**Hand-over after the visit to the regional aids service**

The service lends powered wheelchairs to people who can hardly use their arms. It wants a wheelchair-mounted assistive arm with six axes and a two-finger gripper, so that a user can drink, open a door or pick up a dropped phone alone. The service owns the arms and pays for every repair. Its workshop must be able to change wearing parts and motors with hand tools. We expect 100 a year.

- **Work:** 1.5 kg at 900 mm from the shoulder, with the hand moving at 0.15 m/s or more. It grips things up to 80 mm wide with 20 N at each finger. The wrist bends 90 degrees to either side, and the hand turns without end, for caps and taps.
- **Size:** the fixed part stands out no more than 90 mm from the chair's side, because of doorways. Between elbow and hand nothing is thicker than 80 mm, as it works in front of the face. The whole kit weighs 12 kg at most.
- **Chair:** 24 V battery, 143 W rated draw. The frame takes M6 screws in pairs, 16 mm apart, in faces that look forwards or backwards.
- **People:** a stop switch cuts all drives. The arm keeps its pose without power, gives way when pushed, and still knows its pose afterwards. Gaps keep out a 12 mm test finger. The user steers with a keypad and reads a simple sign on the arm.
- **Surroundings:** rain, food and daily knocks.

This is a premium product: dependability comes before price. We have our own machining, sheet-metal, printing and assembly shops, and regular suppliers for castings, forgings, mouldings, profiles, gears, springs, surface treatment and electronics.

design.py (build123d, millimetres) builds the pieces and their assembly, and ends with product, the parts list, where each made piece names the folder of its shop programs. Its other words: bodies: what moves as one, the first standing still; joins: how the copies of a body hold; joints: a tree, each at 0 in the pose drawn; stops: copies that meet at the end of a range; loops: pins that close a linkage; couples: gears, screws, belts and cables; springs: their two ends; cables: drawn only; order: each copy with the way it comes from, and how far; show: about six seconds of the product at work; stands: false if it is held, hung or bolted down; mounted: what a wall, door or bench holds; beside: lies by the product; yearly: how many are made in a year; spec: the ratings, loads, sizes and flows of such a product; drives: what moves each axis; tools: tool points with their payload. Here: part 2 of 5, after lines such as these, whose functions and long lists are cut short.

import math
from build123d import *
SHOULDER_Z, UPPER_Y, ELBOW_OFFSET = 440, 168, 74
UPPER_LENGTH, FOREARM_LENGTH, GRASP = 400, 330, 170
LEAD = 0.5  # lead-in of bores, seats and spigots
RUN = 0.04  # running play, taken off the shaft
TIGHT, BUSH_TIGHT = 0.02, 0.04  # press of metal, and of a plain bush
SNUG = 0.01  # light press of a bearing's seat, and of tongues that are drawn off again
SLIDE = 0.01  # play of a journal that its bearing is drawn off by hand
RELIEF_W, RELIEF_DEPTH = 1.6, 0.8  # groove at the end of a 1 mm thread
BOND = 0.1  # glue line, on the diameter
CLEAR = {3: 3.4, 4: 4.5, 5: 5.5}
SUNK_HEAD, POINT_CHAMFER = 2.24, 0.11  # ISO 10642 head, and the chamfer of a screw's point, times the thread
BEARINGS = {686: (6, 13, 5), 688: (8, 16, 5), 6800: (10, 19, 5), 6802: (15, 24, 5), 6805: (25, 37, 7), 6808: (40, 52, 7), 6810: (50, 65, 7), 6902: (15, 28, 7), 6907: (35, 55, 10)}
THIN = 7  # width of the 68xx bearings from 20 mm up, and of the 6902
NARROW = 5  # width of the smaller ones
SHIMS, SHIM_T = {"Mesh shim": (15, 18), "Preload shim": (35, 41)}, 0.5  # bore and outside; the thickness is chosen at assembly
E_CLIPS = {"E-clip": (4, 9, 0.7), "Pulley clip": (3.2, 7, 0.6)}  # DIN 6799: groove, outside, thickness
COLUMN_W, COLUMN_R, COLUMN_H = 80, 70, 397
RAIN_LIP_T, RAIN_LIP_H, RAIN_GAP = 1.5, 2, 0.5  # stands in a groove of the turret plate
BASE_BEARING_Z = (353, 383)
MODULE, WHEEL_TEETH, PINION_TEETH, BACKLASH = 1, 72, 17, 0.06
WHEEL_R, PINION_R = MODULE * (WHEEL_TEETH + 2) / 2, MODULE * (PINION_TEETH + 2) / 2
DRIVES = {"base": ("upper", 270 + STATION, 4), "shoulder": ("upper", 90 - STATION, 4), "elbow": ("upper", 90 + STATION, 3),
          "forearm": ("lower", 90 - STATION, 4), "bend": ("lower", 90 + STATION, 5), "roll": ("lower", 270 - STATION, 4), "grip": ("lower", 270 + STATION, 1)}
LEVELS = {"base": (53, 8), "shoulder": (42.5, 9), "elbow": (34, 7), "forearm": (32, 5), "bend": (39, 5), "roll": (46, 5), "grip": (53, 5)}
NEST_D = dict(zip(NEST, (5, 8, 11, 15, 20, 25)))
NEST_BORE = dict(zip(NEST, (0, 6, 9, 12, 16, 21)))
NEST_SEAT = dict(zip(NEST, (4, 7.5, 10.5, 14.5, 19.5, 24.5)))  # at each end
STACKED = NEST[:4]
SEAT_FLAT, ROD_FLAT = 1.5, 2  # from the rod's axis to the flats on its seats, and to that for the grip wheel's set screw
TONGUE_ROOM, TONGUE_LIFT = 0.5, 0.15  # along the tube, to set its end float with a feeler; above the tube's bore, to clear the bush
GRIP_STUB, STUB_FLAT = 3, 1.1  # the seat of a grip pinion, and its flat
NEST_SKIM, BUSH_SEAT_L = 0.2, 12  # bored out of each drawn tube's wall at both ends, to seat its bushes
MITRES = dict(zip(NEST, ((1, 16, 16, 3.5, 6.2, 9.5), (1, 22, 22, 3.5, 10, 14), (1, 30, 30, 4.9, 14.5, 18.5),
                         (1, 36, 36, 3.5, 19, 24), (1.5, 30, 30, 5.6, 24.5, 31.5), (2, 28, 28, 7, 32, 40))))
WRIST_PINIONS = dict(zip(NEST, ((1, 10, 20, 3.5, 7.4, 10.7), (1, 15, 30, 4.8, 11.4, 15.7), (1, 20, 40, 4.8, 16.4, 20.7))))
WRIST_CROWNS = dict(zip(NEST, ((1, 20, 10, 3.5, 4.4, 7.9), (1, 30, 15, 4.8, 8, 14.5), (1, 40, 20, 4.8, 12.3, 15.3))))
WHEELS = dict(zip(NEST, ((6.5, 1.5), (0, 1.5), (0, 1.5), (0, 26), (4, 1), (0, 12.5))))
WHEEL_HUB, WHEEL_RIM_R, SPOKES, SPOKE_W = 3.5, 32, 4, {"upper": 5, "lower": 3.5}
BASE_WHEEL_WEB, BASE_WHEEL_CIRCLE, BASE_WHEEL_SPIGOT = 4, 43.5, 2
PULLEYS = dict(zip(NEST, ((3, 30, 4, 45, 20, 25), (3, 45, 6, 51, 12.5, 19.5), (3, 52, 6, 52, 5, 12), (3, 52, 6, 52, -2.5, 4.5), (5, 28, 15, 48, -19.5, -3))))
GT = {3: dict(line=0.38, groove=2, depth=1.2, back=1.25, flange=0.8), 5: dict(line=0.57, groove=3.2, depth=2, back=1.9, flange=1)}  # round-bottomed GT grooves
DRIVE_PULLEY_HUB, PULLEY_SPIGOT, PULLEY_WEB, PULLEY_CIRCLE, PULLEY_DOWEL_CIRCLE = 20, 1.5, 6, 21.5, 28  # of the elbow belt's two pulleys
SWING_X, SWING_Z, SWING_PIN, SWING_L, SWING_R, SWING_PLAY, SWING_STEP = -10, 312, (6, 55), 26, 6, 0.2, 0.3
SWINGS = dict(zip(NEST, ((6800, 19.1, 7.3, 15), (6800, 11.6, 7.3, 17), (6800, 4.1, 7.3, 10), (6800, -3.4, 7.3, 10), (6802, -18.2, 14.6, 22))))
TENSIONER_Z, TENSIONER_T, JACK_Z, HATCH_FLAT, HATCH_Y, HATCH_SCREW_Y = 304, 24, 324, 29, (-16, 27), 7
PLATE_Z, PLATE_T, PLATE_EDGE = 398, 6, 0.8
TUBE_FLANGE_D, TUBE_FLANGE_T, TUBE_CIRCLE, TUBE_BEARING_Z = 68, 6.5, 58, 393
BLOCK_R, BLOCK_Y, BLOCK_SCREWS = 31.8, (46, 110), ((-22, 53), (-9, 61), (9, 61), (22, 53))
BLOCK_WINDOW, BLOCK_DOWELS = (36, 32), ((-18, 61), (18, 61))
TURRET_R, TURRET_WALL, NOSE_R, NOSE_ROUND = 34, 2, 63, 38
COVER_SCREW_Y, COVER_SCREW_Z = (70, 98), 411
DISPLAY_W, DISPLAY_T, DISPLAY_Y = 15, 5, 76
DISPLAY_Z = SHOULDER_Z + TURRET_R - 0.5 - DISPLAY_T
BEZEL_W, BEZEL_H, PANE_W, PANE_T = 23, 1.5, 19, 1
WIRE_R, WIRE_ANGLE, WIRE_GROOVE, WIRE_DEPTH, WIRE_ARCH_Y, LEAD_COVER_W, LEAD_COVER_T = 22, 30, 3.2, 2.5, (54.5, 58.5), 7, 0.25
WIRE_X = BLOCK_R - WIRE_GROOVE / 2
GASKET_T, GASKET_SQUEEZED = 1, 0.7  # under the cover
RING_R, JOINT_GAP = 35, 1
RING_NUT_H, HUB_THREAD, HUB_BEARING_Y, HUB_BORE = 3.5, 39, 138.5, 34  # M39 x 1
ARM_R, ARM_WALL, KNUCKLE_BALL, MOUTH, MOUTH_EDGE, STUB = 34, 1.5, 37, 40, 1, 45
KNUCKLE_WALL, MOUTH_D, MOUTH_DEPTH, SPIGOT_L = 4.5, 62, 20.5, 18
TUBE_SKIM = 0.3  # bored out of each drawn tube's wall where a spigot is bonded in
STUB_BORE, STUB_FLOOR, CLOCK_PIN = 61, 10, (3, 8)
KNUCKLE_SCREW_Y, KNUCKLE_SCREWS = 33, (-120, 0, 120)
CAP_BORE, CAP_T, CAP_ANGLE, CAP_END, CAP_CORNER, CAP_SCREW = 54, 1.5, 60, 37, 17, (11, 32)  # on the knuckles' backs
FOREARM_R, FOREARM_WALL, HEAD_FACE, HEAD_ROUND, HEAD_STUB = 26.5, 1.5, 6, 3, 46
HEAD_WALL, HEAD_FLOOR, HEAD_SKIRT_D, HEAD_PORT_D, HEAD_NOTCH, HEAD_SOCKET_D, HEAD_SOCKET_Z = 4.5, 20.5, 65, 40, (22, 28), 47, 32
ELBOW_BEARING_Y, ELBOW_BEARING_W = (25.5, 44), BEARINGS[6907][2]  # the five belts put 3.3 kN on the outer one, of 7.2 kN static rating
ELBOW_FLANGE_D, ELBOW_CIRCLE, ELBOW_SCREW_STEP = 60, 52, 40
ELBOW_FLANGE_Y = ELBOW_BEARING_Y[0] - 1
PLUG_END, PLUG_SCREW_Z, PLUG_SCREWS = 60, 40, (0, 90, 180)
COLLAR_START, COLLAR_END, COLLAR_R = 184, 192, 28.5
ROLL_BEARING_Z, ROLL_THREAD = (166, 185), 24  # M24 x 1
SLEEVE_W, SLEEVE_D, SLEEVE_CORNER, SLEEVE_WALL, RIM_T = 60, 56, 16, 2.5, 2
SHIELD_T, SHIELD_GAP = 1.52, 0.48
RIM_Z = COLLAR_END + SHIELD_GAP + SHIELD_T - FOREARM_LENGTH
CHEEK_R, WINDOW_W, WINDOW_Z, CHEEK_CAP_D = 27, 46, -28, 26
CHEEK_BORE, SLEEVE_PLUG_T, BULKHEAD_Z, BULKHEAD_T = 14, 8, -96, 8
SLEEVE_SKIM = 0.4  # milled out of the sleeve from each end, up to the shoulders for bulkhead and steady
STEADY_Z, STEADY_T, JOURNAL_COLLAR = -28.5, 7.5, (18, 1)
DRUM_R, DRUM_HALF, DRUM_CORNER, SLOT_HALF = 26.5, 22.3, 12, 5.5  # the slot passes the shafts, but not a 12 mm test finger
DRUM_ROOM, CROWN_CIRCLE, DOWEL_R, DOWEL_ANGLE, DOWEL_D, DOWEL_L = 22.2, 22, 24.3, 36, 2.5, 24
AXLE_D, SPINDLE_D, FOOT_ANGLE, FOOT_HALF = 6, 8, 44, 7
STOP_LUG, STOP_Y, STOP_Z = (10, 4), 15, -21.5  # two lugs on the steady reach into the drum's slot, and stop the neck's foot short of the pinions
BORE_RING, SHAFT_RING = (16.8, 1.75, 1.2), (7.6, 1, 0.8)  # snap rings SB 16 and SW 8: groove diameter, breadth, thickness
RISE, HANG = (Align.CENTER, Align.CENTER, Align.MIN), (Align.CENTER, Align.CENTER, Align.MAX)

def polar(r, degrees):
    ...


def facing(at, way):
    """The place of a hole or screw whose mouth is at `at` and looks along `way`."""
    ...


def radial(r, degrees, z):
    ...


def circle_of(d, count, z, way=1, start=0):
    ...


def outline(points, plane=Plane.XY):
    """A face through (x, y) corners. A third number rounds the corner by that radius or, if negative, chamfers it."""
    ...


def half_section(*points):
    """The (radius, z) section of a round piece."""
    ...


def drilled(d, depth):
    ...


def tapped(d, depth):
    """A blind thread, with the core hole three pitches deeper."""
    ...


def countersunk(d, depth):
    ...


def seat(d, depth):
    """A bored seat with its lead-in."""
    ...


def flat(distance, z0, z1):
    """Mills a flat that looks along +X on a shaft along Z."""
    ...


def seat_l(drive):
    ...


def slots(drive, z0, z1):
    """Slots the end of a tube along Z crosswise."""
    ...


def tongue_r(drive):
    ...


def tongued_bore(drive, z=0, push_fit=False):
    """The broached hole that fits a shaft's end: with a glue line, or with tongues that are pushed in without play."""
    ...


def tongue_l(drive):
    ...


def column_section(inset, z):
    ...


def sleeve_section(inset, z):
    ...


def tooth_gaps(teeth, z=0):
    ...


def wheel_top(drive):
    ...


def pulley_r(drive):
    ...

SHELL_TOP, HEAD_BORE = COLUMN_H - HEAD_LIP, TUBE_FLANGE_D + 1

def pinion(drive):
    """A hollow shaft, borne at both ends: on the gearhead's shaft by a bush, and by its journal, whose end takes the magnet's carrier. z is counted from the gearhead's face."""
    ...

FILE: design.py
def make_roll_pinion():
    return pinion("roll")


def make_grip_pinion():
    return pinion("grip")


def wheel(drive):
    """A spoked wheel below z = 0, with a neck that bears on the part above. The grip's has a set screw in place of tongues, and holds the three above it."""
    (hub_l, neck_l), face, bore = WHEELS[drive], LEVELS[drive][1], NEST_D[drive] / 2
    hub, neck, bottom = bore + WHEEL_HUB, bore + 1.4, -face - hub_l
    below = [(hub, bottom, -LEAD), (hub, -face, 0.8)] if hub_l else []
    step = [(bore, bottom, -0.3)] if drive == "grip" else [(bore, bottom + tongue_l(drive)), (tongue_r(drive), bottom + tongue_l(drive)), (tongue_r(drive), bottom)]
    with BuildSketch() as windows:
        Circle(WHEEL_RIM_R)
        Circle(hub + 1, mode=Mode.SUBTRACT)
        with PolarLocations(0, SPOKES, 45):
            Rectangle(WHEEL_R, SPOKE_W[DRIVES[drive][0]], align=(Align.MIN, Align.CENTER), mode=Mode.SUBTRACT)
        fillet(windows.vertices(), 3.5)
    with BuildPart() as part:
        revolve(half_section(*step, *below, (WHEEL_R, -face), (WHEEL_R, 0), (neck, 0, 0.5), (neck, neck_l, -0.2), (bore, neck_l, -0.3)), Axis.Z)
        extrude(tooth_gaps(WHEEL_TEETH), face, dir=(0, 0, -1), mode=Mode.SUBTRACT)
        extrude(windows.sketch, face, dir=(0, 0, -1), mode=Mode.SUBTRACT)
        if drive == "grip":
            with Locations(radial(hub, 0, bottom + hub_l / 2)):
                drilled(3, WHEEL_HUB + 1)
        else:
            extrude(tongued_bore(drive, bottom, drive in STACKED), tongue_l(drive), dir=(0, 0, 1), mode=Mode.SUBTRACT)
    return part.part


BASE_DOWELS = circle_of(BASE_WHEEL_CIRCLE, 2, 0, -1, 30)


def make_base_wheel():
    """Spigoted, dowelled and screwed to the end of the turret tube, at z = 0, where it clamps the lower base bearing."""
    top = wheel_top("base") - BASE_BEARING_Z[0]
    bottom, spigot = top - LEVELS["base"][1], BEARINGS[6805][1] / 2 - RUN / 2
    with BuildPart() as part:
        revolve(half_section((17, BASE_WHEEL_SPIGOT - 0.1, -0.3), (17, -BASE_WHEEL_WEB), (WHEEL_RIM_R, -BASE_WHEEL_WEB, 0.8), (WHEEL_RIM_R, bottom, -LEAD),
                             (WHEEL_R, bottom), (WHEEL_R, top), (27, top, 0.6), (27, 0, -0.3), (spigot, 0), (spigot, BASE_WHEEL_SPIGOT - 0.1, -0.3)), Axis.Z)
        extrude(tooth_gaps(WHEEL_TEETH), -bottom, dir=(0, 0, -1), mode=Mode.SUBTRACT)
        with Locations(*circle_of(BASE_WHEEL_CIRCLE, 6, -BASE_WHEEL_WEB, -1)):
            countersunk(3, BASE_WHEEL_WEB)
        with Locations(*[Pos(0, 0, -BASE_WHEEL_WEB) * place for place in BASE_DOWELS]):
            drilled(3 + TIGHT, BASE_WHEEL_WEB)
    return part.part


def make_shoulder_wheel():
    return wheel("shoulder")


def make_elbow_wheel():
    return wheel("elbow")


def make_forearm_wheel():
    return wheel("forearm")


def make_bend_wheel():
    return wheel("bend")


def make_roll_wheel():
    return wheel("roll")


def make_grip_wheel():
    return wheel("grip")


# ================================================================ nested shafts and pulleys
def nested_shaft(drive, end, far_seat=None, far_slots=None, room=0):
    """z is counted from the apex of its mitre gear, whose seat is longer by `room` where the gear sets the end float. far_seat, far_slots: their lengths, if not as at the gear."""
    r, bore, seat_r = NEST_D[drive] / 2 - RUN / 2, NEST_BORE[drive] / 2, NEST_SEAT[drive] / 2 - RUN / 2
    start, shoulder, mouth, far_start = MITRES[drive][4], MITRES[drive][5] + room, -0.15 if bore else 0, end - (far_seat or seat_l(drive))
    drawn, near_floor, far_floor = bore - NEST_SKIM, start + BUSH_SEAT_L, end - BUSH_SEAT_L
    with BuildPart() as part:
        revolve(half_section((bore, start, mouth), (seat_r, start, -0.2), (seat_r, shoulder), (r, shoulder), (r, far_start), (seat_r, far_start), (seat_r, end, -0.2), (bore, end, mouth),
                             (bore, far_floor), (drawn, far_floor - LEAD), (drawn, near_floor + LEAD), (bore, near_floor)), Axis.Z)
        slots(drive, start, shoulder)
        slots(drive, end - (far_slots or seat_l(drive)), end)
    return part.part


def grip_rod(far_end, far_flat, room=0):
    """The innermost shaft. far_end: its section beyond the plain part; far_flat: that flat's distance from the axis, and where it begins and ends."""
    start, shoulder, seat_r = MITRES["grip"][4], MITRES["grip"][5] + room, (NEST_SEAT["grip"] - RUN) / 2
    with BuildPart() as part:
        revolve(half_section((0, start), (seat_r, start, -0.2), (seat_r, shoulder), (ROD_R, shoulder), *far_end, (0, far_end[-1][1])), Axis.Z)
        flat(SEAT_FLAT, start, shoulder)
        flat(*far_flat)
    return part.part


def column_shaft_end(drive):
    return SHOULDER_Z - wheel_top(drive) + LEVELS[drive][1] + WHEELS[drive][0]


def column_shaft(drive):
    return nested_shaft(drive, column_shaft_end(drive))


def joint_sleeve(drive, arm_y):
    """Runs from a mitre gear to a pulley in the upper arm, arm_y away."""
    return nested_shaft(drive, arm_y + PULLEYS[drive][5])


def pulley_rod(arm_y):
    """Runs from the grip's mitre gear to its pulley; a clip on its end holds all four small pulleys."""
    (groove, _, thickness), seat_r, face = E_CLIPS["Pulley clip"], (NEST_SEAT["grip"] - RUN) / 2, arm_y + PULLEYS["grip"][5]
    start, land, end = face - seat_l("grip"), face + thickness + 0.05, face + 2
    return grip_rod([(ROD_R, start), (seat_r, start), (seat_r, face), (groove / 2, face), (groove / 2, land), (seat_r, land), (seat_r, end, -0.2)], (SEAT_FLAT, start, end))


ROD_R, STUB_R = (NEST_D["grip"] - RUN) / 2, (GRIP_STUB - RUN) / 2
FOREARM_TUBE_END = FOREARM_LENGTH + BULKHEAD_Z + BULKHEAD_T / 2
SLEEVE_SCREW_Z = RIM_Z + RIM_T + SLEEVE_PLUG_T / 2


def make_column_shoulder_shaft():
    return column_shaft("shoulder")


def make_column_elbow_shaft():
    return column_shaft("elbow")


def make_column_forearm_shaft():
    return column_shaft("forearm")


def make_column_bend_shaft():
    return column_shaft("bend")


def make_column_roll_shaft():
    return column_shaft("roll")


def make_column_grip_shaft():
    """The flat for the wheel's set screw is closed at both ends, so that the wheel can't slide off."""
    end = column_shaft_end("grip")
    return grip_rod([(ROD_R, end, -0.3)], (ROD_FLAT, end - WHEELS["grip"][0] + 1.5, end - 1.5))


def make_turret_elbow_shaft():
    return nested_shaft("elbow", UPPER_Y + PULLEYS["elbow"][5] - THIN - 0.5)


def make_turret_forearm_shaft():
    return joint_sleeve("forearm", UPPER_Y)


def make_turret_bend_shaft():
    return joint_sleeve("bend", UPPER_Y)


def make_turret_roll_shaft():
    return joint_sleeve("roll", UPPER_Y)


def make_turret_grip_shaft():
    return pulley_rod(UPPER_Y)


def make_elbow_forearm_shaft():
    return joint_sleeve("forearm", ELBOW_OFFSET)


def make_elbow_bend_shaft():
    return joint_sleeve("bend", ELBOW_OFFSET)


def make_elbow_roll_shaft():
    return joint_sleeve("roll", ELBOW_OFFSET)


def make_elbow_grip_shaft():
    return pulley_rod(ELBOW_OFFSET)


def make_wrist_forearm_shaft():
    return nested_shaft("forearm", FOREARM_TUBE_END, room=TONGUE_ROOM)


def make_wrist_bend_shaft():
    """Its long seat takes the journal and then the pinion, whose tongues bottom in the slots."""
    front = WRIST_PINIONS["bend"][4]
    return nested_shaft("bend", FOREARM_LENGTH - front, NARROW - STEADY_Z - front, tongue_l("bend"), TONGUE_ROOM)


def make_wrist_roll_shaft():
    front, back = WRIST_PINIONS["roll"][4:]
    return nested_shaft("roll", FOREARM_LENGTH - front, back - front, back - front, TONGUE_ROOM)


def make_wrist_grip_shaft():
    end, shoulder = (FOREARM_LENGTH - z for z in WRIST_PINIONS["grip"][4:])
    return grip_rod([(ROD_R, shoulder), (STUB_R, shoulder), (STUB_R, end, -0.2)], (STUB_FLAT, shoulder, end), TONGUE_ROOM)


def pulley_l(drive):
    return PULLEYS[drive][5] - PULLEYS[drive][4]


def toothed_rim(drive, *inside):
    """One flange at z = 0; the next pulley's flange guides the belt's other edge. inside: the rest of its section, from the outer face round to the flange."""
    pitch, teeth, _, flange_d = PULLEYS[drive][:4]
    r, length, gt = pulley_r(drive), pulley_l(drive), GT[pitch]
    with BuildPart() as part:
        revolve(half_section((flange_d / 2, 0, -0.2), (flange_d / 2, gt["flange"]), (r, gt["flange"]), (r, length, -0.2), *inside), Axis.Z)
        with BuildSketch(Plane.XY.offset(gt["flange"])):
            with PolarLocations(r, teeth, 180 / teeth):
                SlotOverall(2 * gt["depth"], gt["groove"])
        extrude(amount=length, mode=Mode.SUBTRACT)
    return part.part


def pulley(drive):
    """Pushed on without glue, so that the belts can be changed. Six holes lighten it and take a puller."""
    bore, length = NEST_D[drive] / 2, pulley_l(drive)
    step, web = length - tongue_l(drive), pulley_r(drive) - GT[PULLEYS[drive][0]]["depth"] - bore
    circle = round(2 * bore + web)
    with BuildPart() as part:
        add(toothed_rim(drive, (tongue_r(drive), length), (tongue_r(drive), step), (bore, step), (bore, 0, -0.3)))
        extrude(tongued_bore(drive, step, push_fit=True), tongue_l(drive), dir=(0, 0, 1), mode=Mode.SUBTRACT)
        with Locations(*circle_of(circle, 6, length, start=30)):
            drilled(int(min(web - 3.5, circle / 2 - 3, 11)), length)
    return part.part


def belt_bearing_seat(floor):
    """In the outer face of an elbow belt's pulley, for the 6902 that takes the pull of the four small belts; the relief behind it goes down to `floor`."""
    r, length = (BEARINGS[6902][1] - SNUG) / 2, pulley_l("elbow")
    return [(r, length, -LEAD), (r, length - THIN), (PULLEY_RELIEF_R, length - THIN), (PULLEY_RELIEF_R, floor)]


PULLEY_RELIEF_R = BEARINGS[6902][1] / 2 - 2


def make_elbow_drive_pulley():
    """At the shoulder. Its long hub is bonded over the elbow's shaft, and runs in the shoulder hub's bearing."""
    end, bore, hub = pulley_l("elbow") - THIN - 0.5, NEST_D["elbow"] / 2, (BEARINGS[6805][0] - RUN / 2) / 2
    step, shoulder = end - tongue_l("elbow"), HUB_BEARING_Y + THIN - UPPER_Y - PULLEYS["elbow"][4]
    with BuildPart() as part:
        add(toothed_rim("elbow", *belt_bearing_seat(end), (tongue_r("elbow"), end), (tongue_r("elbow"), step), (bore, step), (bore, -DRIVE_PULLEY_HUB, -0.3),
                        (hub, -DRIVE_PULLEY_HUB, -LEAD), (hub, shoulder), (hub + 1.8, shoulder), (hub + 1.8, 0, 1)))
        extrude(tongued_bore("elbow", step), tongue_l("elbow"), dir=(0, 0, 1), mode=Mode.SUBTRACT)
    return part.part


def make_elbow_pulley():
    """Spigoted, dowelled and screwed to the end of the elbow hub, where it clamps the two bearings through a shim."""
    bore, recess = NEST_BORE["elbow"] / 2, (BEARINGS[6907][0] + RUN) / 2
    with BuildPart() as part:
        add(toothed_rim("elbow", *belt_bearing_seat(PULLEY_WEB), (bore, PULLEY_WEB), (bore, PULLEY_SPIGOT), (recess, PULLEY_SPIGOT), (recess, 0, -0.3)))
        with Locations(*circle_of(PULLEY_CIRCLE, 6, PULLEY_WEB)):
            drilled(CLEAR[3], PULLEY_WEB)
            Cylinder(2.9, THIN, align=RISE, mode=Mode.SUBTRACT)  # room for the heads
        with Locations(*circle_of(PULLEY_DOWEL_CIRCLE, 2, PULLEY_SPIGOT, -1, 30)):
            drilled(3 + TIGHT, 4.5)
    return part.part


def make_forearm_pulley():
    return pulley("forearm")


def make_bend_pulley():
    return pulley("bend")


def make_roll_pulley():
    return pulley("roll")


def make_grip_pulley():
    return pulley("grip")


ARM_BORE_R = ARM_R - ARM_WALL + TUBE_SKIM
SPIGOT_R = ARM_BORE_R - BOND / 2
BRIDGE_X = SWING_X - SWING_R - 0.3
SWING_Y = (SWINGS["elbow"][1] - SWING_PLAY, sum(SWINGS["grip"][1:3]) + SWING_PLAY)
HATCH_Z = TENSIONER_Z + TENSIONER_T / 2 + 1
HATCH_SCREWS = [facing((0.8 - ARM_R, side * HATCH_SCREW_Y, SWING_Z), (-1, 0, 0)) for side in (-1, 1)]


def jack_y(drive):
    return SWINGS[drive][1] + SWINGS[drive][2] / 2


def hatch_window(inset=0):
    """The opening over the jack screws, seen along X."""
    with BuildSketch(Plane.YZ) as sketch:
        with Locations((sum(HATCH_Y) / 2, HATCH_Z)):
            RectangleRounded(HATCH_Y[1] - HATCH_Y[0] - 2 * inset, TENSIONER_T - 2 * inset, 5 - inset)
    return sketch.sketch


def make_tensioner_frame():
    """Bonded into the upper arm with its five arms, against the end of the tube's bore; the hatch clocks it."""
    with BuildPart() as part:
        with BuildSketch(Plane.XY.offset(TENSIONER_Z)):
            Circle(SPIGOT_R)
            with Locations((-HATCH_FLAT, 0)):
                Rectangle(HATCH_FLAT + SWING_X + SWING_R + 1, 2 * ARM_R, align=(Align.MIN, Align.CENTER), mode=Mode.INTERSECT)
            with Locations((BRIDGE_X, SWING_Y[0])):
                Rectangle(ARM_R, SWING_Y[1] - SWING_Y[0], align=Align.MIN, mode=Mode.SUBTRACT)
        extrude(amount=TENSIONER_T)
        with Locations(facing((SWING_X, ARM_R, SWING_Z), (0, 1, 0))):
            drilled(SWING_PIN[0] - TIGHT, 2 * ARM_R)
        with Locations(*[facing((BRIDGE_X, jack_y(drive), JACK_Z), (1, 0, 0)) for drive in SWINGS]):
            drilled(4, ARM_R)
        with Locations(*[facing((-HATCH_FLAT, side * HATCH_SCREW_Y, SWING_Z), (-1, 0, 0)) for side in (-1, 1)]):
            tapped(3, 7)
    return part.part


def make_belt_hatch():
    """Lies flush in the side of the upper arm."""
    with BuildSketch(Plane.XY.offset(HATCH_Z)) as room:
        Circle(ARM_BORE_R)
        with Locations((-HATCH_FLAT, 0)):
            Rectangle(2 * ARM_R, 2 * ARM_R, align=(Align.MIN, Align.CENTER), mode=Mode.INTERSECT)
    edges = [180 - math.degrees(math.asin(y / ARM_R)) for y in (HATCH_Y[1] - 0.4, HATCH_Y[0] + 0.4)]
    with BuildPart() as part:
        with Locations((0, 0, HATCH_Z)):
            Cylinder(ARM_R, TENSIONER_T)
        extrude(outline([(0, 0), *[polar(2 * ARM_R, angle) for angle in edges]], Plane.XY.offset(HATCH_Z)), TENSIONER_T, both=True, mode=Mode.INTERSECT)
        extrude(room.sketch, TENSIONER_T, both=True, mode=Mode.SUBTRACT)
        extrude(hatch_window(0.3), ARM_R + 1, dir=(-1, 0, 0), mode=Mode.INTERSECT)
        with Locations(*HATCH_SCREWS):
            countersunk(3, ARM_R - HATCH_FLAT)
            Cylinder(SUNK_HEAD * 3 / 2, 1, align=RISE, mode=Mode.SUBTRACT)
    return part.part


def roller_zs(drive):
    """Where the rollers begin across their arm: the elbow's has one on each side."""
    return [*([0] if drive == "elbow" else []), SWINGS[drive][2] - NARROW]


def swing_arm(drive):
    """Swings about Z and points along X; the jack screw bears on its -Y side. Each roller's inner ring is bonded on a stub, against a step."""
    number, _, width, _ = SWINGS[drive]
    bore, d, _ = BEARINGS[number]
    step = bore / 2 + 0.8
    with BuildPart() as part:
        with BuildSketch() as side:
            SlotCenterPoint((SWING_L / 2, 0), (0, 0), 2 * SWING_R)
            if step > SWING_R:
                with Locations((SWING_L, 0)):
                    Circle(step + 0.2)
                fillet([v for v in side.vertices() if 1 < v.X < SWING_L], 4)
            Circle((SWING_PIN[0] + 0.03) / 2, mode=Mode.SUBTRACT)
        extrude(amount=width)
        for z in roller_zs(drive):
            with Locations(facing((SWING_L, 0, z), (0, 0, 1)) if z else facing((SWING_L, 0, NARROW), (0, 0, -1))):
                with Locations((0, 0, -SWING_STEP)):
                    Cylinder(d / 2 + 0.7, 2 * NARROW, align=RISE, mode=Mode.SUBTRACT)
                    Cylinder(step, SWING_STEP, align=RISE)
                Cylinder(bore / 2 - RUN / 2, NARROW, align=RISE)
    return part.part


def make_belt_arm():
    return swing_arm("roll")


def make_elbow_belt_arm():
    return swing_arm("elbow")


# ================================================================ turret
BLOCK_Z = PLATE_Z + PLATE_T
WIRE_WAY = [polar(WIRE_R + 0.3, WIRE_ANGLE), (26, BLOCK_Y[0] - 2), (WIRE_X, BLOCK_Y[0] + 3), (WIRE_X, WIRE_ARCH_Y[1] - 1.5)]
COVER_SCREWS = [facing((side * TURRET_R, y, COVER_SCREW_Z), (side, 0, 0)) for side in (-1, 1) for y in COVER_SCREW_Y]


def make_turret_tube():
    (low, high), r, small = BASE_BEARING_Z, BEARINGS[6810][0] / 2, (BEARINGS[6805][1] - SNUG) / 2
    under, bore = PLATE_Z - TUBE_FLANGE_T, BEARINGS[6805][1] / 2 - 1.5
    with BuildPart() as part:
        revolve(half_section((small, low, -LEAD), (r, low, -LEAD), (r, high + THIN), (r + 2, high + THIN), (r + 2, under), (TUBE_FLANGE_D / 2, under, -0.3),
                             (TUBE_FLANGE_D / 2, PLATE_Z, -0.3), (small, PLATE_Z, -LEAD), (small, TUBE_BEARING_Z), (bore, TUBE_BEARING_Z),
                             (bore, low + BASE_WHEEL_SPIGOT + THIN), (small, low + BASE_WHEEL_SPIGOT + THIN)), Axis.Z)
        with Locations(*circle_of(TUBE_CIRCLE, 6, PLATE_Z)):
            drilled(4, TUBE_FLANGE_T)
        with Locations(*circle_of(BASE_WHEEL_CIRCLE, 6, low, -1)):
            tapped(3, 7.5)
        with Locations(*[Pos(0, 0, low) * place for place in BASE_DOWELS]):
            drilled(3 - TIGHT, 6)
        with Locations((*polar(WIRE_R, WIRE_ANGLE), PLATE_Z)):  # the display's lead, from the slip ring
            drilled(3, PLATE_Z - high + 5)
        with Locations(radial(r, WIRE_ANGLE, high - 3)):
            drilled(4.5, r - small + 3)
    return part.part


def strip(start, end, width):
    with BuildSketch() as sketch:
        SlotCenterPoint((Vector(*start) + Vector(*end)) / 2, end, width)
    return sketch.sketch


def make_turret_plate():
    with BuildPart() as part:
        extrude(column_section(0, PLATE_Z), PLATE_T)
        chamfer(part.edges().group_by(Axis.Z)[-1], PLATE_EDGE)
        with Locations(facing((0, 0, PLATE_Z), (0, 0, -1))):  # centred by the upper shaft bearing
            seat(BEARINGS[6805][1], PLATE_T)
        with BuildSketch(Plane.XY.offset(PLATE_Z + 2.5)):  # lightening pocket
            with Locations((0, -46)):
                RectangleRounded(48, 20, 8)
        extrude(amount=PLATE_T, mode=Mode.SUBTRACT)
        with BuildSketch(Plane.XY.offset(BLOCK_Z - WIRE_DEPTH)):  # groove for the display's leads
            for start, end in zip(WIRE_WAY, WIRE_WAY[1:]):
                add(strip(start, end, WIRE_GROOVE))
        extrude(amount=WIRE_DEPTH, mode=Mode.SUBTRACT)
        with Locations((*WIRE_WAY[0], BLOCK_Z)):
            drilled(4, PLATE_T)
        extrude(*plain_tube(HEAD_BORE / 2 + RAIN_LIP_T + RAIN_GAP, RAIN_LIP_T + 2 * RAIN_GAP, PLATE_Z, COLUMN_H + RAIN_LIP_H + RAIN_GAP), mode=Mode.SUBTRACT)
        with Locations(*[(*p, BLOCK_Z) for p in BLOCK_DOWELS]):
            drilled(4 + TIGHT, PLATE_T)
        with Locations(*circle_of(TUBE_CIRCLE, 6, BLOCK_Z)):
            countersunk(4, PLATE_T)
        with Locations(*[facing((*p, PLATE_Z), (0, 0, -1)) for p in BLOCK_SCREWS]):
            countersunk(5, PLATE_T)
    return part.part


def make_lead_cover():
    """Self-adhesive film that shuts the leads into their groove, from under the column's mitre gear to the block.."""
    with BuildPart() as part:
        extrude(strip(*WIRE_WAY[:2], LEAD_COVER_W), LEAD_COVER_T, dir=(0, 0, 1))
        split(bisect_by=Plane.XZ.offset(0.3 - BLOCK_Y[0]), keep=Keep.TOP)
    return part.part


def arch(r, y):
    """The turret's section at y: a half round on upright sides."""
    return outline([(-r, BLOCK_Z), (r, BLOCK_Z), (r, SHOULDER_Z + r, r), (-r, SHOULDER_Z + r, r)], Plane.XZ.offset(-y))


def make_shoulder_block():
    front, back = BLOCK_Y
    with BuildPart() as part:
        extrude(arch(BLOCK_R, front), back - front, dir=(0, 1, 0))
        with Locations(facing((0, front, SHOULDER_Z), (0, -1, 0)), facing((0, back, SHOULDER_Z), (0, 1, 0))):
            seat(BEARINGS[6808][1] - SNUG, THIN)
            drilled(BEARINGS[6808][1] - 3, back - front)
        groove = arch(BLOCK_R + 1, WIRE_ARCH_Y[0]) - arch(BLOCK_R - WIRE_GROOVE, WIRE_ARCH_Y[0])  # for the display's leads; the cover closes it
        extrude(groove, WIRE_ARCH_Y[1] - WIRE_ARCH_Y[0], dir=(0, 1, 0), mode=Mode.SUBTRACT)
        with BuildSketch(Plane.XY.offset(DISPLAY_Z)):  # bed for the display and its leads
            with Locations((0, DISPLAY_Y)):
                RectangleRounded(DISPLAY_W + 3, DISPLAY_W + 3, 2.5)
            add(strip((0, WIRE_ARCH_Y[1] - 1), (0, DISPLAY_Y), 5))
        extrude(amount=DISPLAY_T, mode=Mode.SUBTRACT)
        with BuildSketch(Plane.XY.offset(BLOCK_Z)):  # lightening pocket
            with Locations((0, 87)):
                RectangleRounded(42, 34, 6)
        extrude(amount=7, mode=Mode.SUBTRACT)
        with BuildSketch(Plane.YZ):  # lightening windows, under the cover
            with Locations(((front + back) / 2, SHOULDER_Z)):
                RectangleRounded(*BLOCK_WINDOW, 8)
        extrude(amount=BLOCK_R, both=True, mode=Mode.SUBTRACT)
        with Locations(*[facing((*p, BLOCK_Z), (0, 0, -1)) for p in BLOCK_SCREWS]):
            tapped(5, 7.5)
        with Locations(*[facing((*p, BLOCK_Z), (0, 0, -1)) for p in BLOCK_DOWELS]):
            drilled(4 - TIGHT, 8)
        with Locations(*[place * Pos(0, 0, BLOCK_R - TURRET_R) for place in COVER_SCREWS]):
            tapped(3, 7)
    return part.part


def turret_body(inset):
    """The arch, with its front rounded about the base axis."""
    r, top = NOSE_R - inset, SHOULDER_Z + TURRET_R + 1 - inset
    with BuildPart() as nose:
        revolve(half_section((0, BLOCK_Z), (r, BLOCK_Z), (r - 3, top, NOSE_ROUND - inset), (0, top)), Axis.Z)
        with Locations((0, 0, BLOCK_Z)):
            Box(COLUMN_W, BLOCK_Y[1], top - BLOCK_Z, align=(Align.CENTER, Align.MIN, Align.MIN))
    with BuildPart() as part:
        extrude(arch(TURRET_R - inset, BLOCK_Y[1]), BLOCK_Y[1] + COLUMN_R, dir=(0, -1, 0))
        add(nose.part, mode=Mode.INTERSECT)
    return part.part


BEZEL_Z = SHOULDER_Z + TURRET_R + BEZEL_H


def make_turret_cover():
    with BuildPart() as part:
        add(turret_body(0))
        with BuildSketch(Plane.XY.offset(BEZEL_Z)):
            with Locations((0, DISPLAY_Y)):
                RectangleRounded(BEZEL_W, BEZEL_W, 2)
        extrude(amount=-DISPLAY_T)
        add(turret_body(TURRET_WALL), mode=Mode.SUBTRACT)
        split(bisect_by=Plane.XY.offset(BLOCK_Z + GASKET_SQUEEZED), keep=Keep.TOP)
        with Locations((0, DISPLAY_Y, BEZEL_Z)):
            Box(PANE_W + 0.4, PANE_W + 0.4, PANE_T, align=HANG, mode=Mode.SUBTRACT)
            Box(DISPLAY_W + 0.8, DISPLAY_W + 0.8, 2 * DISPLAY_T, align=HANG, mode=Mode.SUBTRACT)
        with Locations(*COVER_SCREWS):
            countersunk(3, TURRET_WALL + 1)
    return part.part


def make_display_pane():
    """Bonded into the cover's bezel, to keep the rain out."""
    with BuildPart() as part:
        with BuildSketch():
            RectangleRounded(PANE_W, PANE_W, 0.5)
        extrude(amount=PANE_T)
    return part.part


def make_cover_gasket():
    """Self-adhesive foam under the cover's edge."""
    def foot(inset, end):
        with BuildSketch() as sketch:
            Circle(NOSE_R - inset)
            Rectangle(COLUMN_W, 2 * COLUMN_R, align=(Align.CENTER, Align.MIN))
            with Locations((0, end)):
                Rectangle(2 * (TURRET_R - inset), 2 * COLUMN_R, align=(Align.CENTER, Align.MAX), mode=Mode.INTERSECT)
        return sketch.sketch

    with BuildPart() as part:
        with BuildSketch():
            add(foot(0, BLOCK_Y[0] + 14))
            add(foot(2 * TURRET_WALL, BLOCK_Y[0]), mode=Mode.SUBTRACT)
            with Locations((0, BLOCK_Y[0] - 0.5)):
                Rectangle(2 * (TURRET_R - TURRET_WALL), COLUMN_R, align=(Align.CENTER, Align.MIN), mode=Mode.SUBTRACT)
        extrude(amount=GASKET_T)
    return part.part


def relief(r, z, way):
    """The corners of a thread's relief groove, from the thread's end at z to the shoulder."""
    return [(r, z), (r - RELIEF_DEPTH, z), (r - RELIEF_DEPTH, z + way * RELIEF_W)]

def make_shoulder_hub():
    """z is counted from the base axis. Its nose carries the largest mitre gear, its spigot the upper arm."""
    nose, r, thread = (NEST_SEAT["shoulder"] - RUN) / 2, (BEARINGS[6808][0] + TIGHT) / 2, HUB_THREAD / 2
    (start, shoulder), (front, back), mouth = MITRES["shoulder"][4:], BLOCK_Y, UPPER_Y - MOUTH
    bore, room, end = NEST_BORE["shoulder"] / 2, (BEARINGS[6805][1] - SNUG) / 2, HUB_BEARING_Y + THIN
    with BuildPart() as part:
        revolve(half_section((bore, start, -0.2), (nose, start, -0.3), (nose, shoulder), (thread, shoulder, -0.6), *relief(thread, front, 1),
                             (r, front + RELIEF_W, -0.3), (r, back), (r + 1.8, back), (r + 1.8, back + JOINT_GAP), (RING_R, back + JOINT_GAP, -LEAD),
                             (RING_R, mouth, -1), (MOUTH_D / 2 - RUN / 2, mouth), (MOUTH_D / 2 - RUN / 2, end, -LEAD),
                             (room, end, -LEAD), (room, HUB_BEARING_Y), (HUB_BORE / 2, HUB_BEARING_Y), (HUB_BORE / 2, front + 5), (bore, front + 5)), Axis.Z)
        slots("shoulder", start, shoulder)
        with Locations(*circle_of(49.5, 9, end, start=30)):  # lightening holes
            drilled(9, end - back - 5)
        with Locations(*[radial(MOUTH_D / 2, angle + 90, UPPER_Y - KNUCKLE_SCREW_Y) for angle in KNUCKLE_SCREWS]):
            tapped(4, 7)
    return part.part


def ring_nut(thread, d):
    """Fine thread, 1 mm pitch; a boss at z = 0 bears on the inner ring, and two holes take a pin spanner."""
    with BuildPart() as part:
        revolve(half_section((thread / 2, 0, -0.2), (d / 2 - 2, 0), (d / 2 - 2, 0.4), (d / 2, 0.4, -0.2), (d / 2, RING_NUT_H, -0.3), (thread / 2, RING_NUT_H, -0.2)), Axis.Z)
        with Locations(*circle_of((thread + d) / 2, 2, RING_NUT_H)):
            drilled(2, 2)
    return part.part


def make_hub_nut():
    return ring_nut(HUB_THREAD, 47.5)


def make_roll_nut():
    return ring_nut(ROLL_THREAD, 32.5)


# ================================================================ upper arm
def mitred(r, ball, mouth, stub):
    """Two rounds that meet in a mitre, along -Y and +Z, with the outer corner taken off by a ball."""
    mitre = Plane((0, 0, 0), z_dir=(0, 1, 1))
    with BuildPart() as along_y:
        with Locations((0, -mouth, 0)):
            Cylinder(r, mouth + ball, rotation=(-90, 0, 0), align=RISE)
        split(bisect_by=mitre, keep=Keep.BOTTOM)
    with BuildPart() as corner:
        Box(3 * r, ball, ball, align=(Align.CENTER, Align.MIN, Align.MAX))
        Sphere(ball, rotation=(0, 90, 0), mode=Mode.SUBTRACT)
    with BuildPart() as part:
        with Locations((0, 0, -ball)):
            Cylinder(r, stub + ball, align=RISE)
        split(bisect_by=mitre, keep=Keep.TOP)
        add(along_y.part)
        add(corner.part, mode=Mode.SUBTRACT)
    return part.part


# The middle screw lies opposite the stub.
KNUCKLE_SCREW_PLACES = [Rot(0, angle, 0) * facing((0, -KNUCKLE_SCREW_Y, -ARM_R), (0, 0, -1)) for angle in KNUCKLE_SCREWS]
CLOCK_Z = STUB + SPIGOT_L / 2
CAP_SCREWS = [Pos(0, 0, CAP_SCREW[1]) * radial(ARM_R + CAP_T, 90 + side * math.degrees(math.asin(CAP_SCREW[0] / ARM_R)), 0) for side in (-1, 1)]


def make_knuckle():
    """The corner at each end of the upper arm. Pulleys and belts go in through its back; a pin on one side clocks it in the tube."""
    end = STUB + SPIGOT_L
    with BuildPart() as part:
        add(mitred(ARM_R, KNUCKLE_BALL, MOUTH, STUB))
        chamfer(part.faces().sort_by(Axis.Y)[0].edges(), MOUTH_EDGE)
        revolve(half_section((0, STUB), (SPIGOT_R, STUB), (SPIGOT_R, end, -LEAD), (0, end)), Axis.Z)
        add(mitred(ARM_R - KNUCKLE_WALL, KNUCKLE_BALL - KNUCKLE_WALL, MOUTH, end), mode=Mode.SUBTRACT)
        with Locations((0, 0, end)):
            drilled(STUB_BORE, end - STUB_FLOOR)
        with Locations(facing((0, -MOUTH, 0), (0, -1, 0))):
            seat(MOUTH_D, MOUTH_DEPTH)
        with Locations(facing((0, ARM_R + 1, 0), (0, 1, 0))):
            drilled(CAP_BORE, ARM_R + 1)
        with Locations(*KNUCKLE_SCREW_PLACES):
            countersunk(4, KNUCKLE_WALL)
        with Locations(*CAP_SCREWS):
            drilled(3, CAP_T + KNUCKLE_WALL + 1)
        with Locations(*[radial(ARM_R, angle, CLOCK_Z) for angle in (0, 180)]):
            drilled(CLOCK_PIN[0] - TIGHT, KNUCKLE_WALL)
    return part.part


def make_joint_cap():
    """A saddle that closes the back of a knuckle, with its rim square to its face."""
    def round_the_knuckle(grow):
        return mitred(ARM_R + grow, KNUCKLE_BALL + grow, MOUTH, STUB)

    guide, edge = PULLEYS["grip"][5] + 0.5, polar(3 * ARM_R, 90 - CAP_ANGLE)
    with BuildPart() as part:
        revolve(outline([(0, 0), edge, (0, edge[1])]), Axis.Y)
        split(bisect_by=Plane.XY, keep=Keep.BOTTOM)
        extrude(outline([(0, 0), edge, (-edge[0], edge[1])]), CAP_END, dir=(0, 0, 1))
        add(round_the_knuckle(CAP_T), mode=Mode.INTERSECT)
        add(round_the_knuckle(0), mode=Mode.SUBTRACT)
        for side in (-1, 1):  # the two corners, taken off
            with Locations(Rot(0, 0, side * CAP_ANGLE) * Pos(0, ARM_R, CAP_END) * Rot(0, 45, 0)):
                Box(CAP_CORNER, ARM_R / 2, CAP_CORNER, mode=Mode.SUBTRACT)
        with BuildSketch(Plane.XZ.offset(-guide)):
            Circle(pulley_r("grip") + 2)
            Circle(pulley_r("grip") - 1, mode=Mode.SUBTRACT)
        extrude(until=Until.NEXT, dir=(0, 1, 0))
        with Locations(*CAP_SCREWS):
            drilled(CLEAR[3], CAP_T + 1)
    return part.part


def plain_tube(r, wall, start, end):
    with BuildSketch(Plane.XY.offset(start)) as section:
        Circle(r)
        Circle(r - wall, mode=Mode.SUBTRACT)
    return section.sketch, end - start


def bored_tube(r, wall, start, end, near, far):
    """Drawn tube, faced to length and bored at each end up to z = near and z = far."""
    raw, bore = r - wall, r - wall + TUBE_SKIM
    return half_section((bore, start, -0.3), (r, start), (r, end), (bore, end, -0.3), (bore, far), (raw, far), (raw, near), (bore, near))


def make_upper_arm_tube():
    with BuildPart() as part:
        revolve(bored_tube(ARM_R, ARM_WALL, STUB, UPPER_LENGTH - STUB, STUB + SPIGOT_L + 1, TENSIONER_Z), Axis.Z)
        extrude(hatch_window(), ARM_R, dir=(-1, 0, 0), mode=Mode.SUBTRACT)
        with Locations(*[radial(ARM_R, 180, z) for z in (CLOCK_Z, UPPER_LENGTH - CLOCK_Z)]):
            drilled(CLOCK_PIN[0], KNUCKLE_WALL)
    return part.part


# ================================================================ elbow and forearm
ELBOW_MOUTH = ELBOW_OFFSET - MOUTH
ALONG_Y = Rot(-90, 0, 0)  # lays a round piece's Z along +Y
ELBOW_SCREWS = [polar(ELBOW_CIRCLE / 2, side + k * ELBOW_SCREW_STEP) for side in (0, 180) for k in (-1, 0, 1)]  # on both sides of the forearm's bore
ELBOW_PULLEY_Y = ELBOW_OFFSET + PULLEYS["elbow"][4]
PLUG_SCREW_PLACES = [radial(FOREARM_R, angle, PLUG_SCREW_Z) for angle in PLUG_SCREWS]


def make_elbow_sleeve():
    """Holds the two elbow bearings in the knuckle; z is counted from the forearm's axis."""
    (near, far), r, fit = ELBOW_BEARING_Y, (BEARINGS[6907][1] - SNUG) / 2, MOUTH_D / 2 - RUN / 2
    end, land = far + ELBOW_BEARING_W, BEARINGS[6907][1] / 2 - 2
    with BuildPart() as part:
        revolve(half_section((r, near, -LEAD), (MOUTH_D / 2 + 1, near, -LEAD), (MOUTH_D / 2 + 1, ELBOW_MOUTH), (fit, ELBOW_MOUTH), (fit, end, -LEAD),
                             (r, end, -LEAD), (r, far), (land, far), (land, near + ELBOW_BEARING_W), (r, near + ELBOW_BEARING_W)), Axis.Z)
        with Locations(*[radial(MOUTH_D / 2, angle - 90, ELBOW_OFFSET - KNUCKLE_SCREW_Y) for angle in KNUCKLE_SCREWS]):
            drilled(4, 7.5)
    return part.part


def make_elbow_hub():
    """Its flange is hollowed for the forearm's mitre gear, which bears on a ball bearing right behind."""
    near, r, step, end, bore = ELBOW_BEARING_Y[0], (BEARINGS[6907][0] + SNUG) / 2, BEARINGS[6907][0] / 2 + 2.5, ELBOW_PULLEY_Y + PULLEY_SPIGOT, NEST_BORE["elbow"] / 2
    gear_r, gear_y, gear_end, small, room = 17.8, 22.7, MITRES["forearm"][5], (BEARINGS[6802][1] - SNUG) / 2, BEARINGS[6802][1] / 2 - 1.5
    with BuildPart() as part:
        revolve(half_section((gear_r, HEAD_FLOOR, -0.3), (ELBOW_FLANGE_D / 2, HEAD_FLOOR, -LEAD), (ELBOW_FLANGE_D / 2, ELBOW_FLANGE_Y, -0.3), (step, ELBOW_FLANGE_Y), (step, near),
                             (r, near), (r, end, -0.3), (bore, end, -0.2), (bore, end - 12), (room, end - 12), (room, gear_end + NARROW), (small, gear_end + NARROW),
                             (small, gear_y, -LEAD), (gear_r, gear_y, 0.5)), Axis.Z)
        with Locations(*[(*p, ELBOW_FLANGE_Y) for p in ELBOW_SCREWS]):
            countersunk(3, ELBOW_FLANGE_Y - HEAD_FLOOR)
        with Locations(*circle_of(PULLEY_CIRCLE, 6, end)):
            tapped(3, 8.5)
        with Locations(*circle_of(PULLEY_DOWEL_CIRCLE, 2, end, start=30)):
            drilled(3 - TIGHT, 6)
    return part.part


def ball_end(r, end):
    return half_section((0, -r), (r, -r, r), (r, end), (0, end))


def elbow_ring(r, back):
    """The ring's face leans 3 degrees, for the mould."""
    return outline([(0, HEAD_FACE - 2), (r, HEAD_FACE, HEAD_ROUND), (r, back), (0, back)])


def make_elbow_head():
    """The forearm's ball and the ring behind it; Y is the elbow axis, Z the forearm."""
    back = ELBOW_MOUTH - JOINT_GAP / 2
    with BuildPart() as part:
        revolve(ball_end(FOREARM_R, HEAD_STUB), Axis.Z)
        revolve(elbow_ring(RING_R, back), Axis.Y)
        revolve(ball_end(FOREARM_R - HEAD_WALL, HEAD_STUB), Axis.Z, mode=Mode.SUBTRACT)
        with Locations(facing((0, back, 0), (0, 1, 0))):
            drilled(HEAD_SKIRT_D, back - ELBOW_BEARING_Y[0] + 0.5)
            drilled(ELBOW_FLANGE_D + RUN, back - HEAD_FLOOR)
            drilled(HEAD_PORT_D, back - 8)
        with BuildSketch(Plane.XZ.offset(-HEAD_FLOOR)):  # the floor is cut away where the forearm's bore would leave it thin
            RectangleRounded(*HEAD_NOTCH, 3.5, align=(Align.CENTER, Align.MIN))
        extrude(amount=HEAD_WALL, mode=Mode.SUBTRACT)
        with Locations((0, 0, HEAD_STUB)):
            seat(HEAD_SOCKET_D, HEAD_STUB - HEAD_SOCKET_Z + 1)
        with Locations(*[ALONG_Y * Pos(*p, HEAD_FLOOR) for p in ELBOW_SCREWS]):
            tapped(3, 6.8)
        with Locations(*PLUG_SCREW_PLACES):
            countersunk(3, HEAD_WALL)
    return part.part


def make_forearm_plug():
    """Joins tube and head, and carries the upper bearing of the forearm shafts."""
    start, r, tube = MITRES["forearm"][5], BEARINGS[6802][1] / 2, FOREARM_R - FOREARM_WALL + TUBE_SKIM - BOND / 2
    fit = HEAD_SOCKET_D / 2 - RUN / 2
    with BuildPart() as part:
        revolve(half_section((r - SNUG / 2, start, -0.3), (r + 3, start, -LEAD), (r + 3, HEAD_SOCKET_Z), (fit, HEAD_SOCKET_Z, -LEAD), (fit, HEAD_STUB), (tube, HEAD_STUB),
                             (tube, PLUG_END, -LEAD), (tube - 2, PLUG_END, -0.3), (tube - 2, HEAD_STUB + 2), (19.5, HEAD_STUB + 2), (19.5, HEAD_SOCKET_Z + 2.5),
                             (r - 1.5, HEAD_SOCKET_Z + 2.5), (r - 1.5, start + NARROW), (r - SNUG / 2, start + NARROW)), Axis.Z)
        with Locations(*[radial(HEAD_SOCKET_D / 2, angle, PLUG_SCREW_Z) for angle in PLUG_SCREWS]):
            drilled(3, 5)
    return part.part


def make_forearm_tube():
    with BuildPart() as part:
        revolve(bored_tube(FOREARM_R, FOREARM_WALL, HEAD_STUB, COLLAR_START, PLUG_END + 1, ROLL_BEARING_Z[0] + 4), Axis.Z)
    return part.part


def make_forearm_collar():
    """The flared end of the forearm, with the two bearings of the forearm roll."""
    (near, far), r, tube = ROLL_BEARING_Z, BEARINGS[6805][1] / 2, FOREARM_R - FOREARM_WALL + TUBE_SKIM - BOND / 2
    fit = r - SNUG / 2
    with BuildPart() as part:
        revolve(half_section((fit, near, -LEAD), (r + 2.5, near, -0.3), (r + 2.5, near + 5), (tube, near + 5, -LEAD), (tube, COLLAR_START), (FOREARM_R, COLLAR_START),
                             (COLLAR_R, COLLAR_START + 4, 3), (COLLAR_R, COLLAR_END, -LEAD), (fit, COLLAR_END, -LEAD), (fit, far), (r - 1.5, far),
                             (r - 1.5, near + THIN), (fit, near + THIN)), Axis.Z)
    return part.part


# ================================================================ wrist, with the bend axis as X
SLEEVE_SCREWS = [facing((side * SLEEVE_W / 2, 0, SLEEVE_SCREW_Z), (side, 0, 0)) for side in (-1, 1)]
BULKHEAD_SCREWS = [facing((0, side * SLEEVE_D / 2, BULKHEAD_Z), (0, side, 0)) for side in (-1, 1)]
PLUG_INSET = SLEEVE_WALL - SLEEVE_SKIM + 0.05
DOWELS = [polar(DOWEL_R, 90 + side * DOWEL_ANGLE) for side in (-1, 1)]


def make_roll_hub():
    """Turns in the forearm collar; its flange closes the top of the wrist sleeve."""
    (near, far), r, bore = [z - FOREARM_LENGTH for z in ROLL_BEARING_Z], BEARINGS[6805][0] / 2, NEST_D["forearm"] / 2
    top, end = near - RING_NUT_H - 2, RIM_Z + RIM_T + SLEEVE_PLUG_T
    with BuildPart() as part:
        revolve(half_section((0, top), (ROLL_THREAD / 2, top, -0.6), *relief(ROLL_THREAD / 2, near, 1), (r, near + RELIEF_W, -0.3), (r, far + THIN),
                             (r + 1.8, far + THIN), (r + 1.8, RIM_Z), (0, RIM_Z)), Axis.Z)
        extrude(sleeve_section(0, RIM_Z), RIM_T)
        extrude(sleeve_section(PLUG_INSET, RIM_Z + RIM_T), SLEEVE_PLUG_T)
        with Locations((0, 0, end)):
            seat(2 * bore, end - top)
            with GridLocations(30, 26, 2, 2):  # lightening pockets
                drilled(17, SLEEVE_PLUG_T)
        with Locations(*[place * Pos(0, 0, -PLUG_INSET) for place in SLEEVE_SCREWS]):
            tapped(3, 8.5)
    return part.part


def make_roll_shield():
    """Closes the gap between collar and sleeve, and keeps dirt from the bearing."""
    with BuildPart() as part:
        extrude(*plain_tube(SLEEVE_W / 2, SLEEVE_W / 2 - BEARINGS[6805][0] / 2 - 2, 0, SHIELD_T))
    return part.part


def make_wrist_sleeve():
    """A box section whose end is cut to two round cheeks."""
    top = RIM_Z + RIM_T
    with BuildPart() as part:
        extrude(sleeve_section(0, top), CHEEK_R - top)
        extrude(sleeve_section(SLEEVE_WALL, top), CHEEK_R - top, mode=Mode.SUBTRACT)
        extrude(sleeve_section(SLEEVE_WALL - SLEEVE_SKIM, top), BULKHEAD_Z + BULKHEAD_T / 2 - top, mode=Mode.SUBTRACT)
        extrude(sleeve_section(SLEEVE_WALL - SLEEVE_SKIM, STEADY_Z - STEADY_T), CHEEK_R - top, mode=Mode.SUBTRACT)
        extrude(outline([(-WINDOW_W / 2, WINDOW_Z, 8), (WINDOW_W / 2, WINDOW_Z, 8), (WINDOW_W / 2, CHEEK_R + 1), (-WINDOW_W / 2, CHEEK_R + 1)], Plane.XZ),
                SLEEVE_D, both=True, mode=Mode.SUBTRACT)
        with BuildSketch(Plane.YZ):
            Rectangle(2 * SLEEVE_D, CHEEK_R + 1, align=(Align.CENTER, Align.MIN))
            Circle(CHEEK_R, mode=Mode.SUBTRACT)
        extrude(amount=SLEEVE_W, both=True, mode=Mode.SUBTRACT)
        with Locations(facing((SLEEVE_W / 2, 0, 0), (1, 0, 0))):
            drilled(CHEEK_BORE, SLEEVE_W)
        with Locations(*SLEEVE_SCREWS):
            countersunk(3, SLEEVE_WALL + 1)
        with Locations(*BULKHEAD_SCREWS):
            countersunk(3, SLEEVE_WALL + 1)
    return part.part


def make_wrist_bulkhead():
    """Takes the forearm's torque from the outermost shaft, whose bush is the second bearing behind the bend's pinion.."""
    with BuildPart() as part:
        extrude(sleeve_section(PLUG_INSET, -BULKHEAD_T / 2), BULKHEAD_T)
        with Locations(facing((0, 0, -BULKHEAD_T / 2), (0, 0, -1))):
            seat(NEST_D["forearm"], BULKHEAD_T - tongue_l("forearm"))
        extrude(tongued_bore("forearm", BULKHEAD_T / 2), tongue_l("forearm"), dir=(0, 0, -1), mode=Mode.SUBTRACT)
        with BuildSketch():
            with Locations((-17, 0), (17, 0)):
                RectangleRounded(13, 36, 6)
        extrude(amount=BULKHEAD_T, both=True, mode=Mode.SUBTRACT)
        with Locations(*[Pos(0, 0, -BULKHEAD_Z) * place * Pos(0, 0, -PLUG_INSET) for place in BULKHEAD_SCREWS]):
            tapped(3, 7)
    return part.part


def make_wrist_steady():
    """Bonded into the sleeve's milled seat, against its shoulder. It closes the sleeve, holds the ball bearing right behind the three pinions, at z = 0, and carries the bend's end stops.."""
    with BuildPart() as part:
        extrude(sleeve_section(SLEEVE_WALL - SLEEVE_SKIM + RUN / 2, -STEADY_T), STEADY_T)
        seat(BEARINGS[6802][1] - SNUG, NARROW)
        drilled(BEARINGS[6802][1] - 3, STEADY_T)
        with BuildSketch(Plane.XY.offset(-STEADY_T)):
            add(sleeve_section(2 * SLEEVE_WALL, 0))
            Circle(BEARINGS[6802][1] / 2 + 3, mode=Mode.SUBTRACT)
        extrude(amount=STEADY_T - 2.5, mode=Mode.SUBTRACT)
        with Locations((0, -STOP_Y), (0, STOP_Y)):
            Box(*STOP_LUG, STOP_Z - STEADY_Z, align=RISE)
    return part.part


def make_bend_journal():
    """Bonded on the bend's shaft, against its shoulder. Its collar, at z = 0, bears on the steady's bearing through the shim that sets the pinions' mesh.."""
    bore, r, end, (collar, height) = NEST_SEAT["bend"] / 2, (BEARINGS[6802][0] - SLIDE) / 2, -SHIM_T - NARROW, JOURNAL_COLLAR
    with BuildPart() as part:
        revolve(half_section((bore, end), (r, end, -LEAD), (r, 0), (collar / 2, 0), (collar / 2, height, -0.2), (bore, height, -0.2)), Axis.Z)
    return part.part


def make_drum_half():
    """z runs outward along the bend axis, and +Y toward the hand, where the rim is recessed for the neck's foot."""
    floor, r = WRIST_CROWNS["bend"][5], BEARINGS[686][1] / 2
    with BuildPart() as part:
        revolve(half_section((DRUM_ROOM, SLOT_HALF, -0.2), (DRUM_R, SLOT_HALF, -0.2), (DRUM_R, DRUM_HALF, DRUM_CORNER), (r - SNUG / 2, DRUM_HALF, -0.3),
                             (r - SNUG / 2, DRUM_HALF - NARROW), (r - 1, DRUM_HALF - NARROW), (r - 1, floor), (19.8, floor), (DRUM_ROOM, 11.5)), Axis.Z)
        extrude(outline([(0, 0), *[polar(2 * DRUM_R, 90 + side * (FOOT_ANGLE + 0.2)) for side in (-1, 1)]]), FOOT_HALF, dir=(0, 0, 1), mode=Mode.SUBTRACT)
        with Locations(*circle_of(CROWN_CIRCLE, 3, DRUM_HALF, start=90)):
            countersunk(3, DRUM_HALF - floor)
        with Locations(*[facing((*p, FOOT_HALF), (0, 0, -1)) for p in DOWELS]):
            drilled(DOWEL_D - TIGHT, DOWEL_L / 2 - FOOT_HALF + 0.8)
    return part.part


def make_cheek_cap():
    cheek = SLEEVE_W / 2
    with BuildPart() as part:
        revolve(half_section((0, DRUM_HALF), (4, DRUM_HALF), (4, DRUM_HALF + 0.6), (CHEEK_BORE / 2 - RUN / 2, DRUM_HALF + 0.6, -LEAD), (CHEEK_BORE / 2 - RUN / 2, cheek),
                             (CHEEK_CAP_D / 2, cheek), (CHEEK_CAP_D / 2, cheek + 2.5, 2), (0, cheek + 2.5)), Axis.Z)
        with Locations(facing((0, 0, DRUM_HALF), (0, 0, -1))):
            drilled(AXLE_D, 4)
        with Locations((0, 0, cheek + 2.5)):
            countersunk(3, 8)
    return part.part


def make_bend_axle():
    end, r = DRUM_HALF + 4, AXLE_D / 2 - RUN / 4
    with BuildPart() as part:
        revolve(half_section((0, -end), (r, -end, -0.3), (r, end, -0.3), (0, end)), Axis.Z)
        with Locations((0, 0, end), facing((0, 0, -end), (0, 0, -1))):
            tapped(3, 7.5)
    return part.part


def make_idler_spindle():
    """Runs on the bend axle. The grip crown runs on it; the roll crown is pressed on up to the step, and a snap ring behind it takes the teeth's thrust."""
    end, r, bore = DRUM_HALF - NARROW - 0.1, SPINDLE_D / 2, AXLE_D / 2 + 0.015
    collar, (step, groove) = WRIST_CROWNS["grip"][4] - 0.1, WRIST_CROWNS["roll"][4:]
    land, groove_r = groove + SHAFT_RING[2] + 0.1, SHAFT_RING[0] / 2
    with BuildPart() as part:
        revolve(half_section((bore, -end, -0.2), (r, -end, -0.2), (r, 0), (r + 1.5, 0, -0.2), (r + 1.5, collar), (r + 0.5 - RUN / 2, collar),
                             (r + 0.5 - RUN / 2, step), (r + TIGHT / 2, step), (r + TIGHT / 2, groove), (groove_r, groove), (groove_r, land),
                             (r - RUN / 2, land), (r - RUN / 2, end, -0.2), (bore, end, -0.2)), Axis.Z)
    return part.part
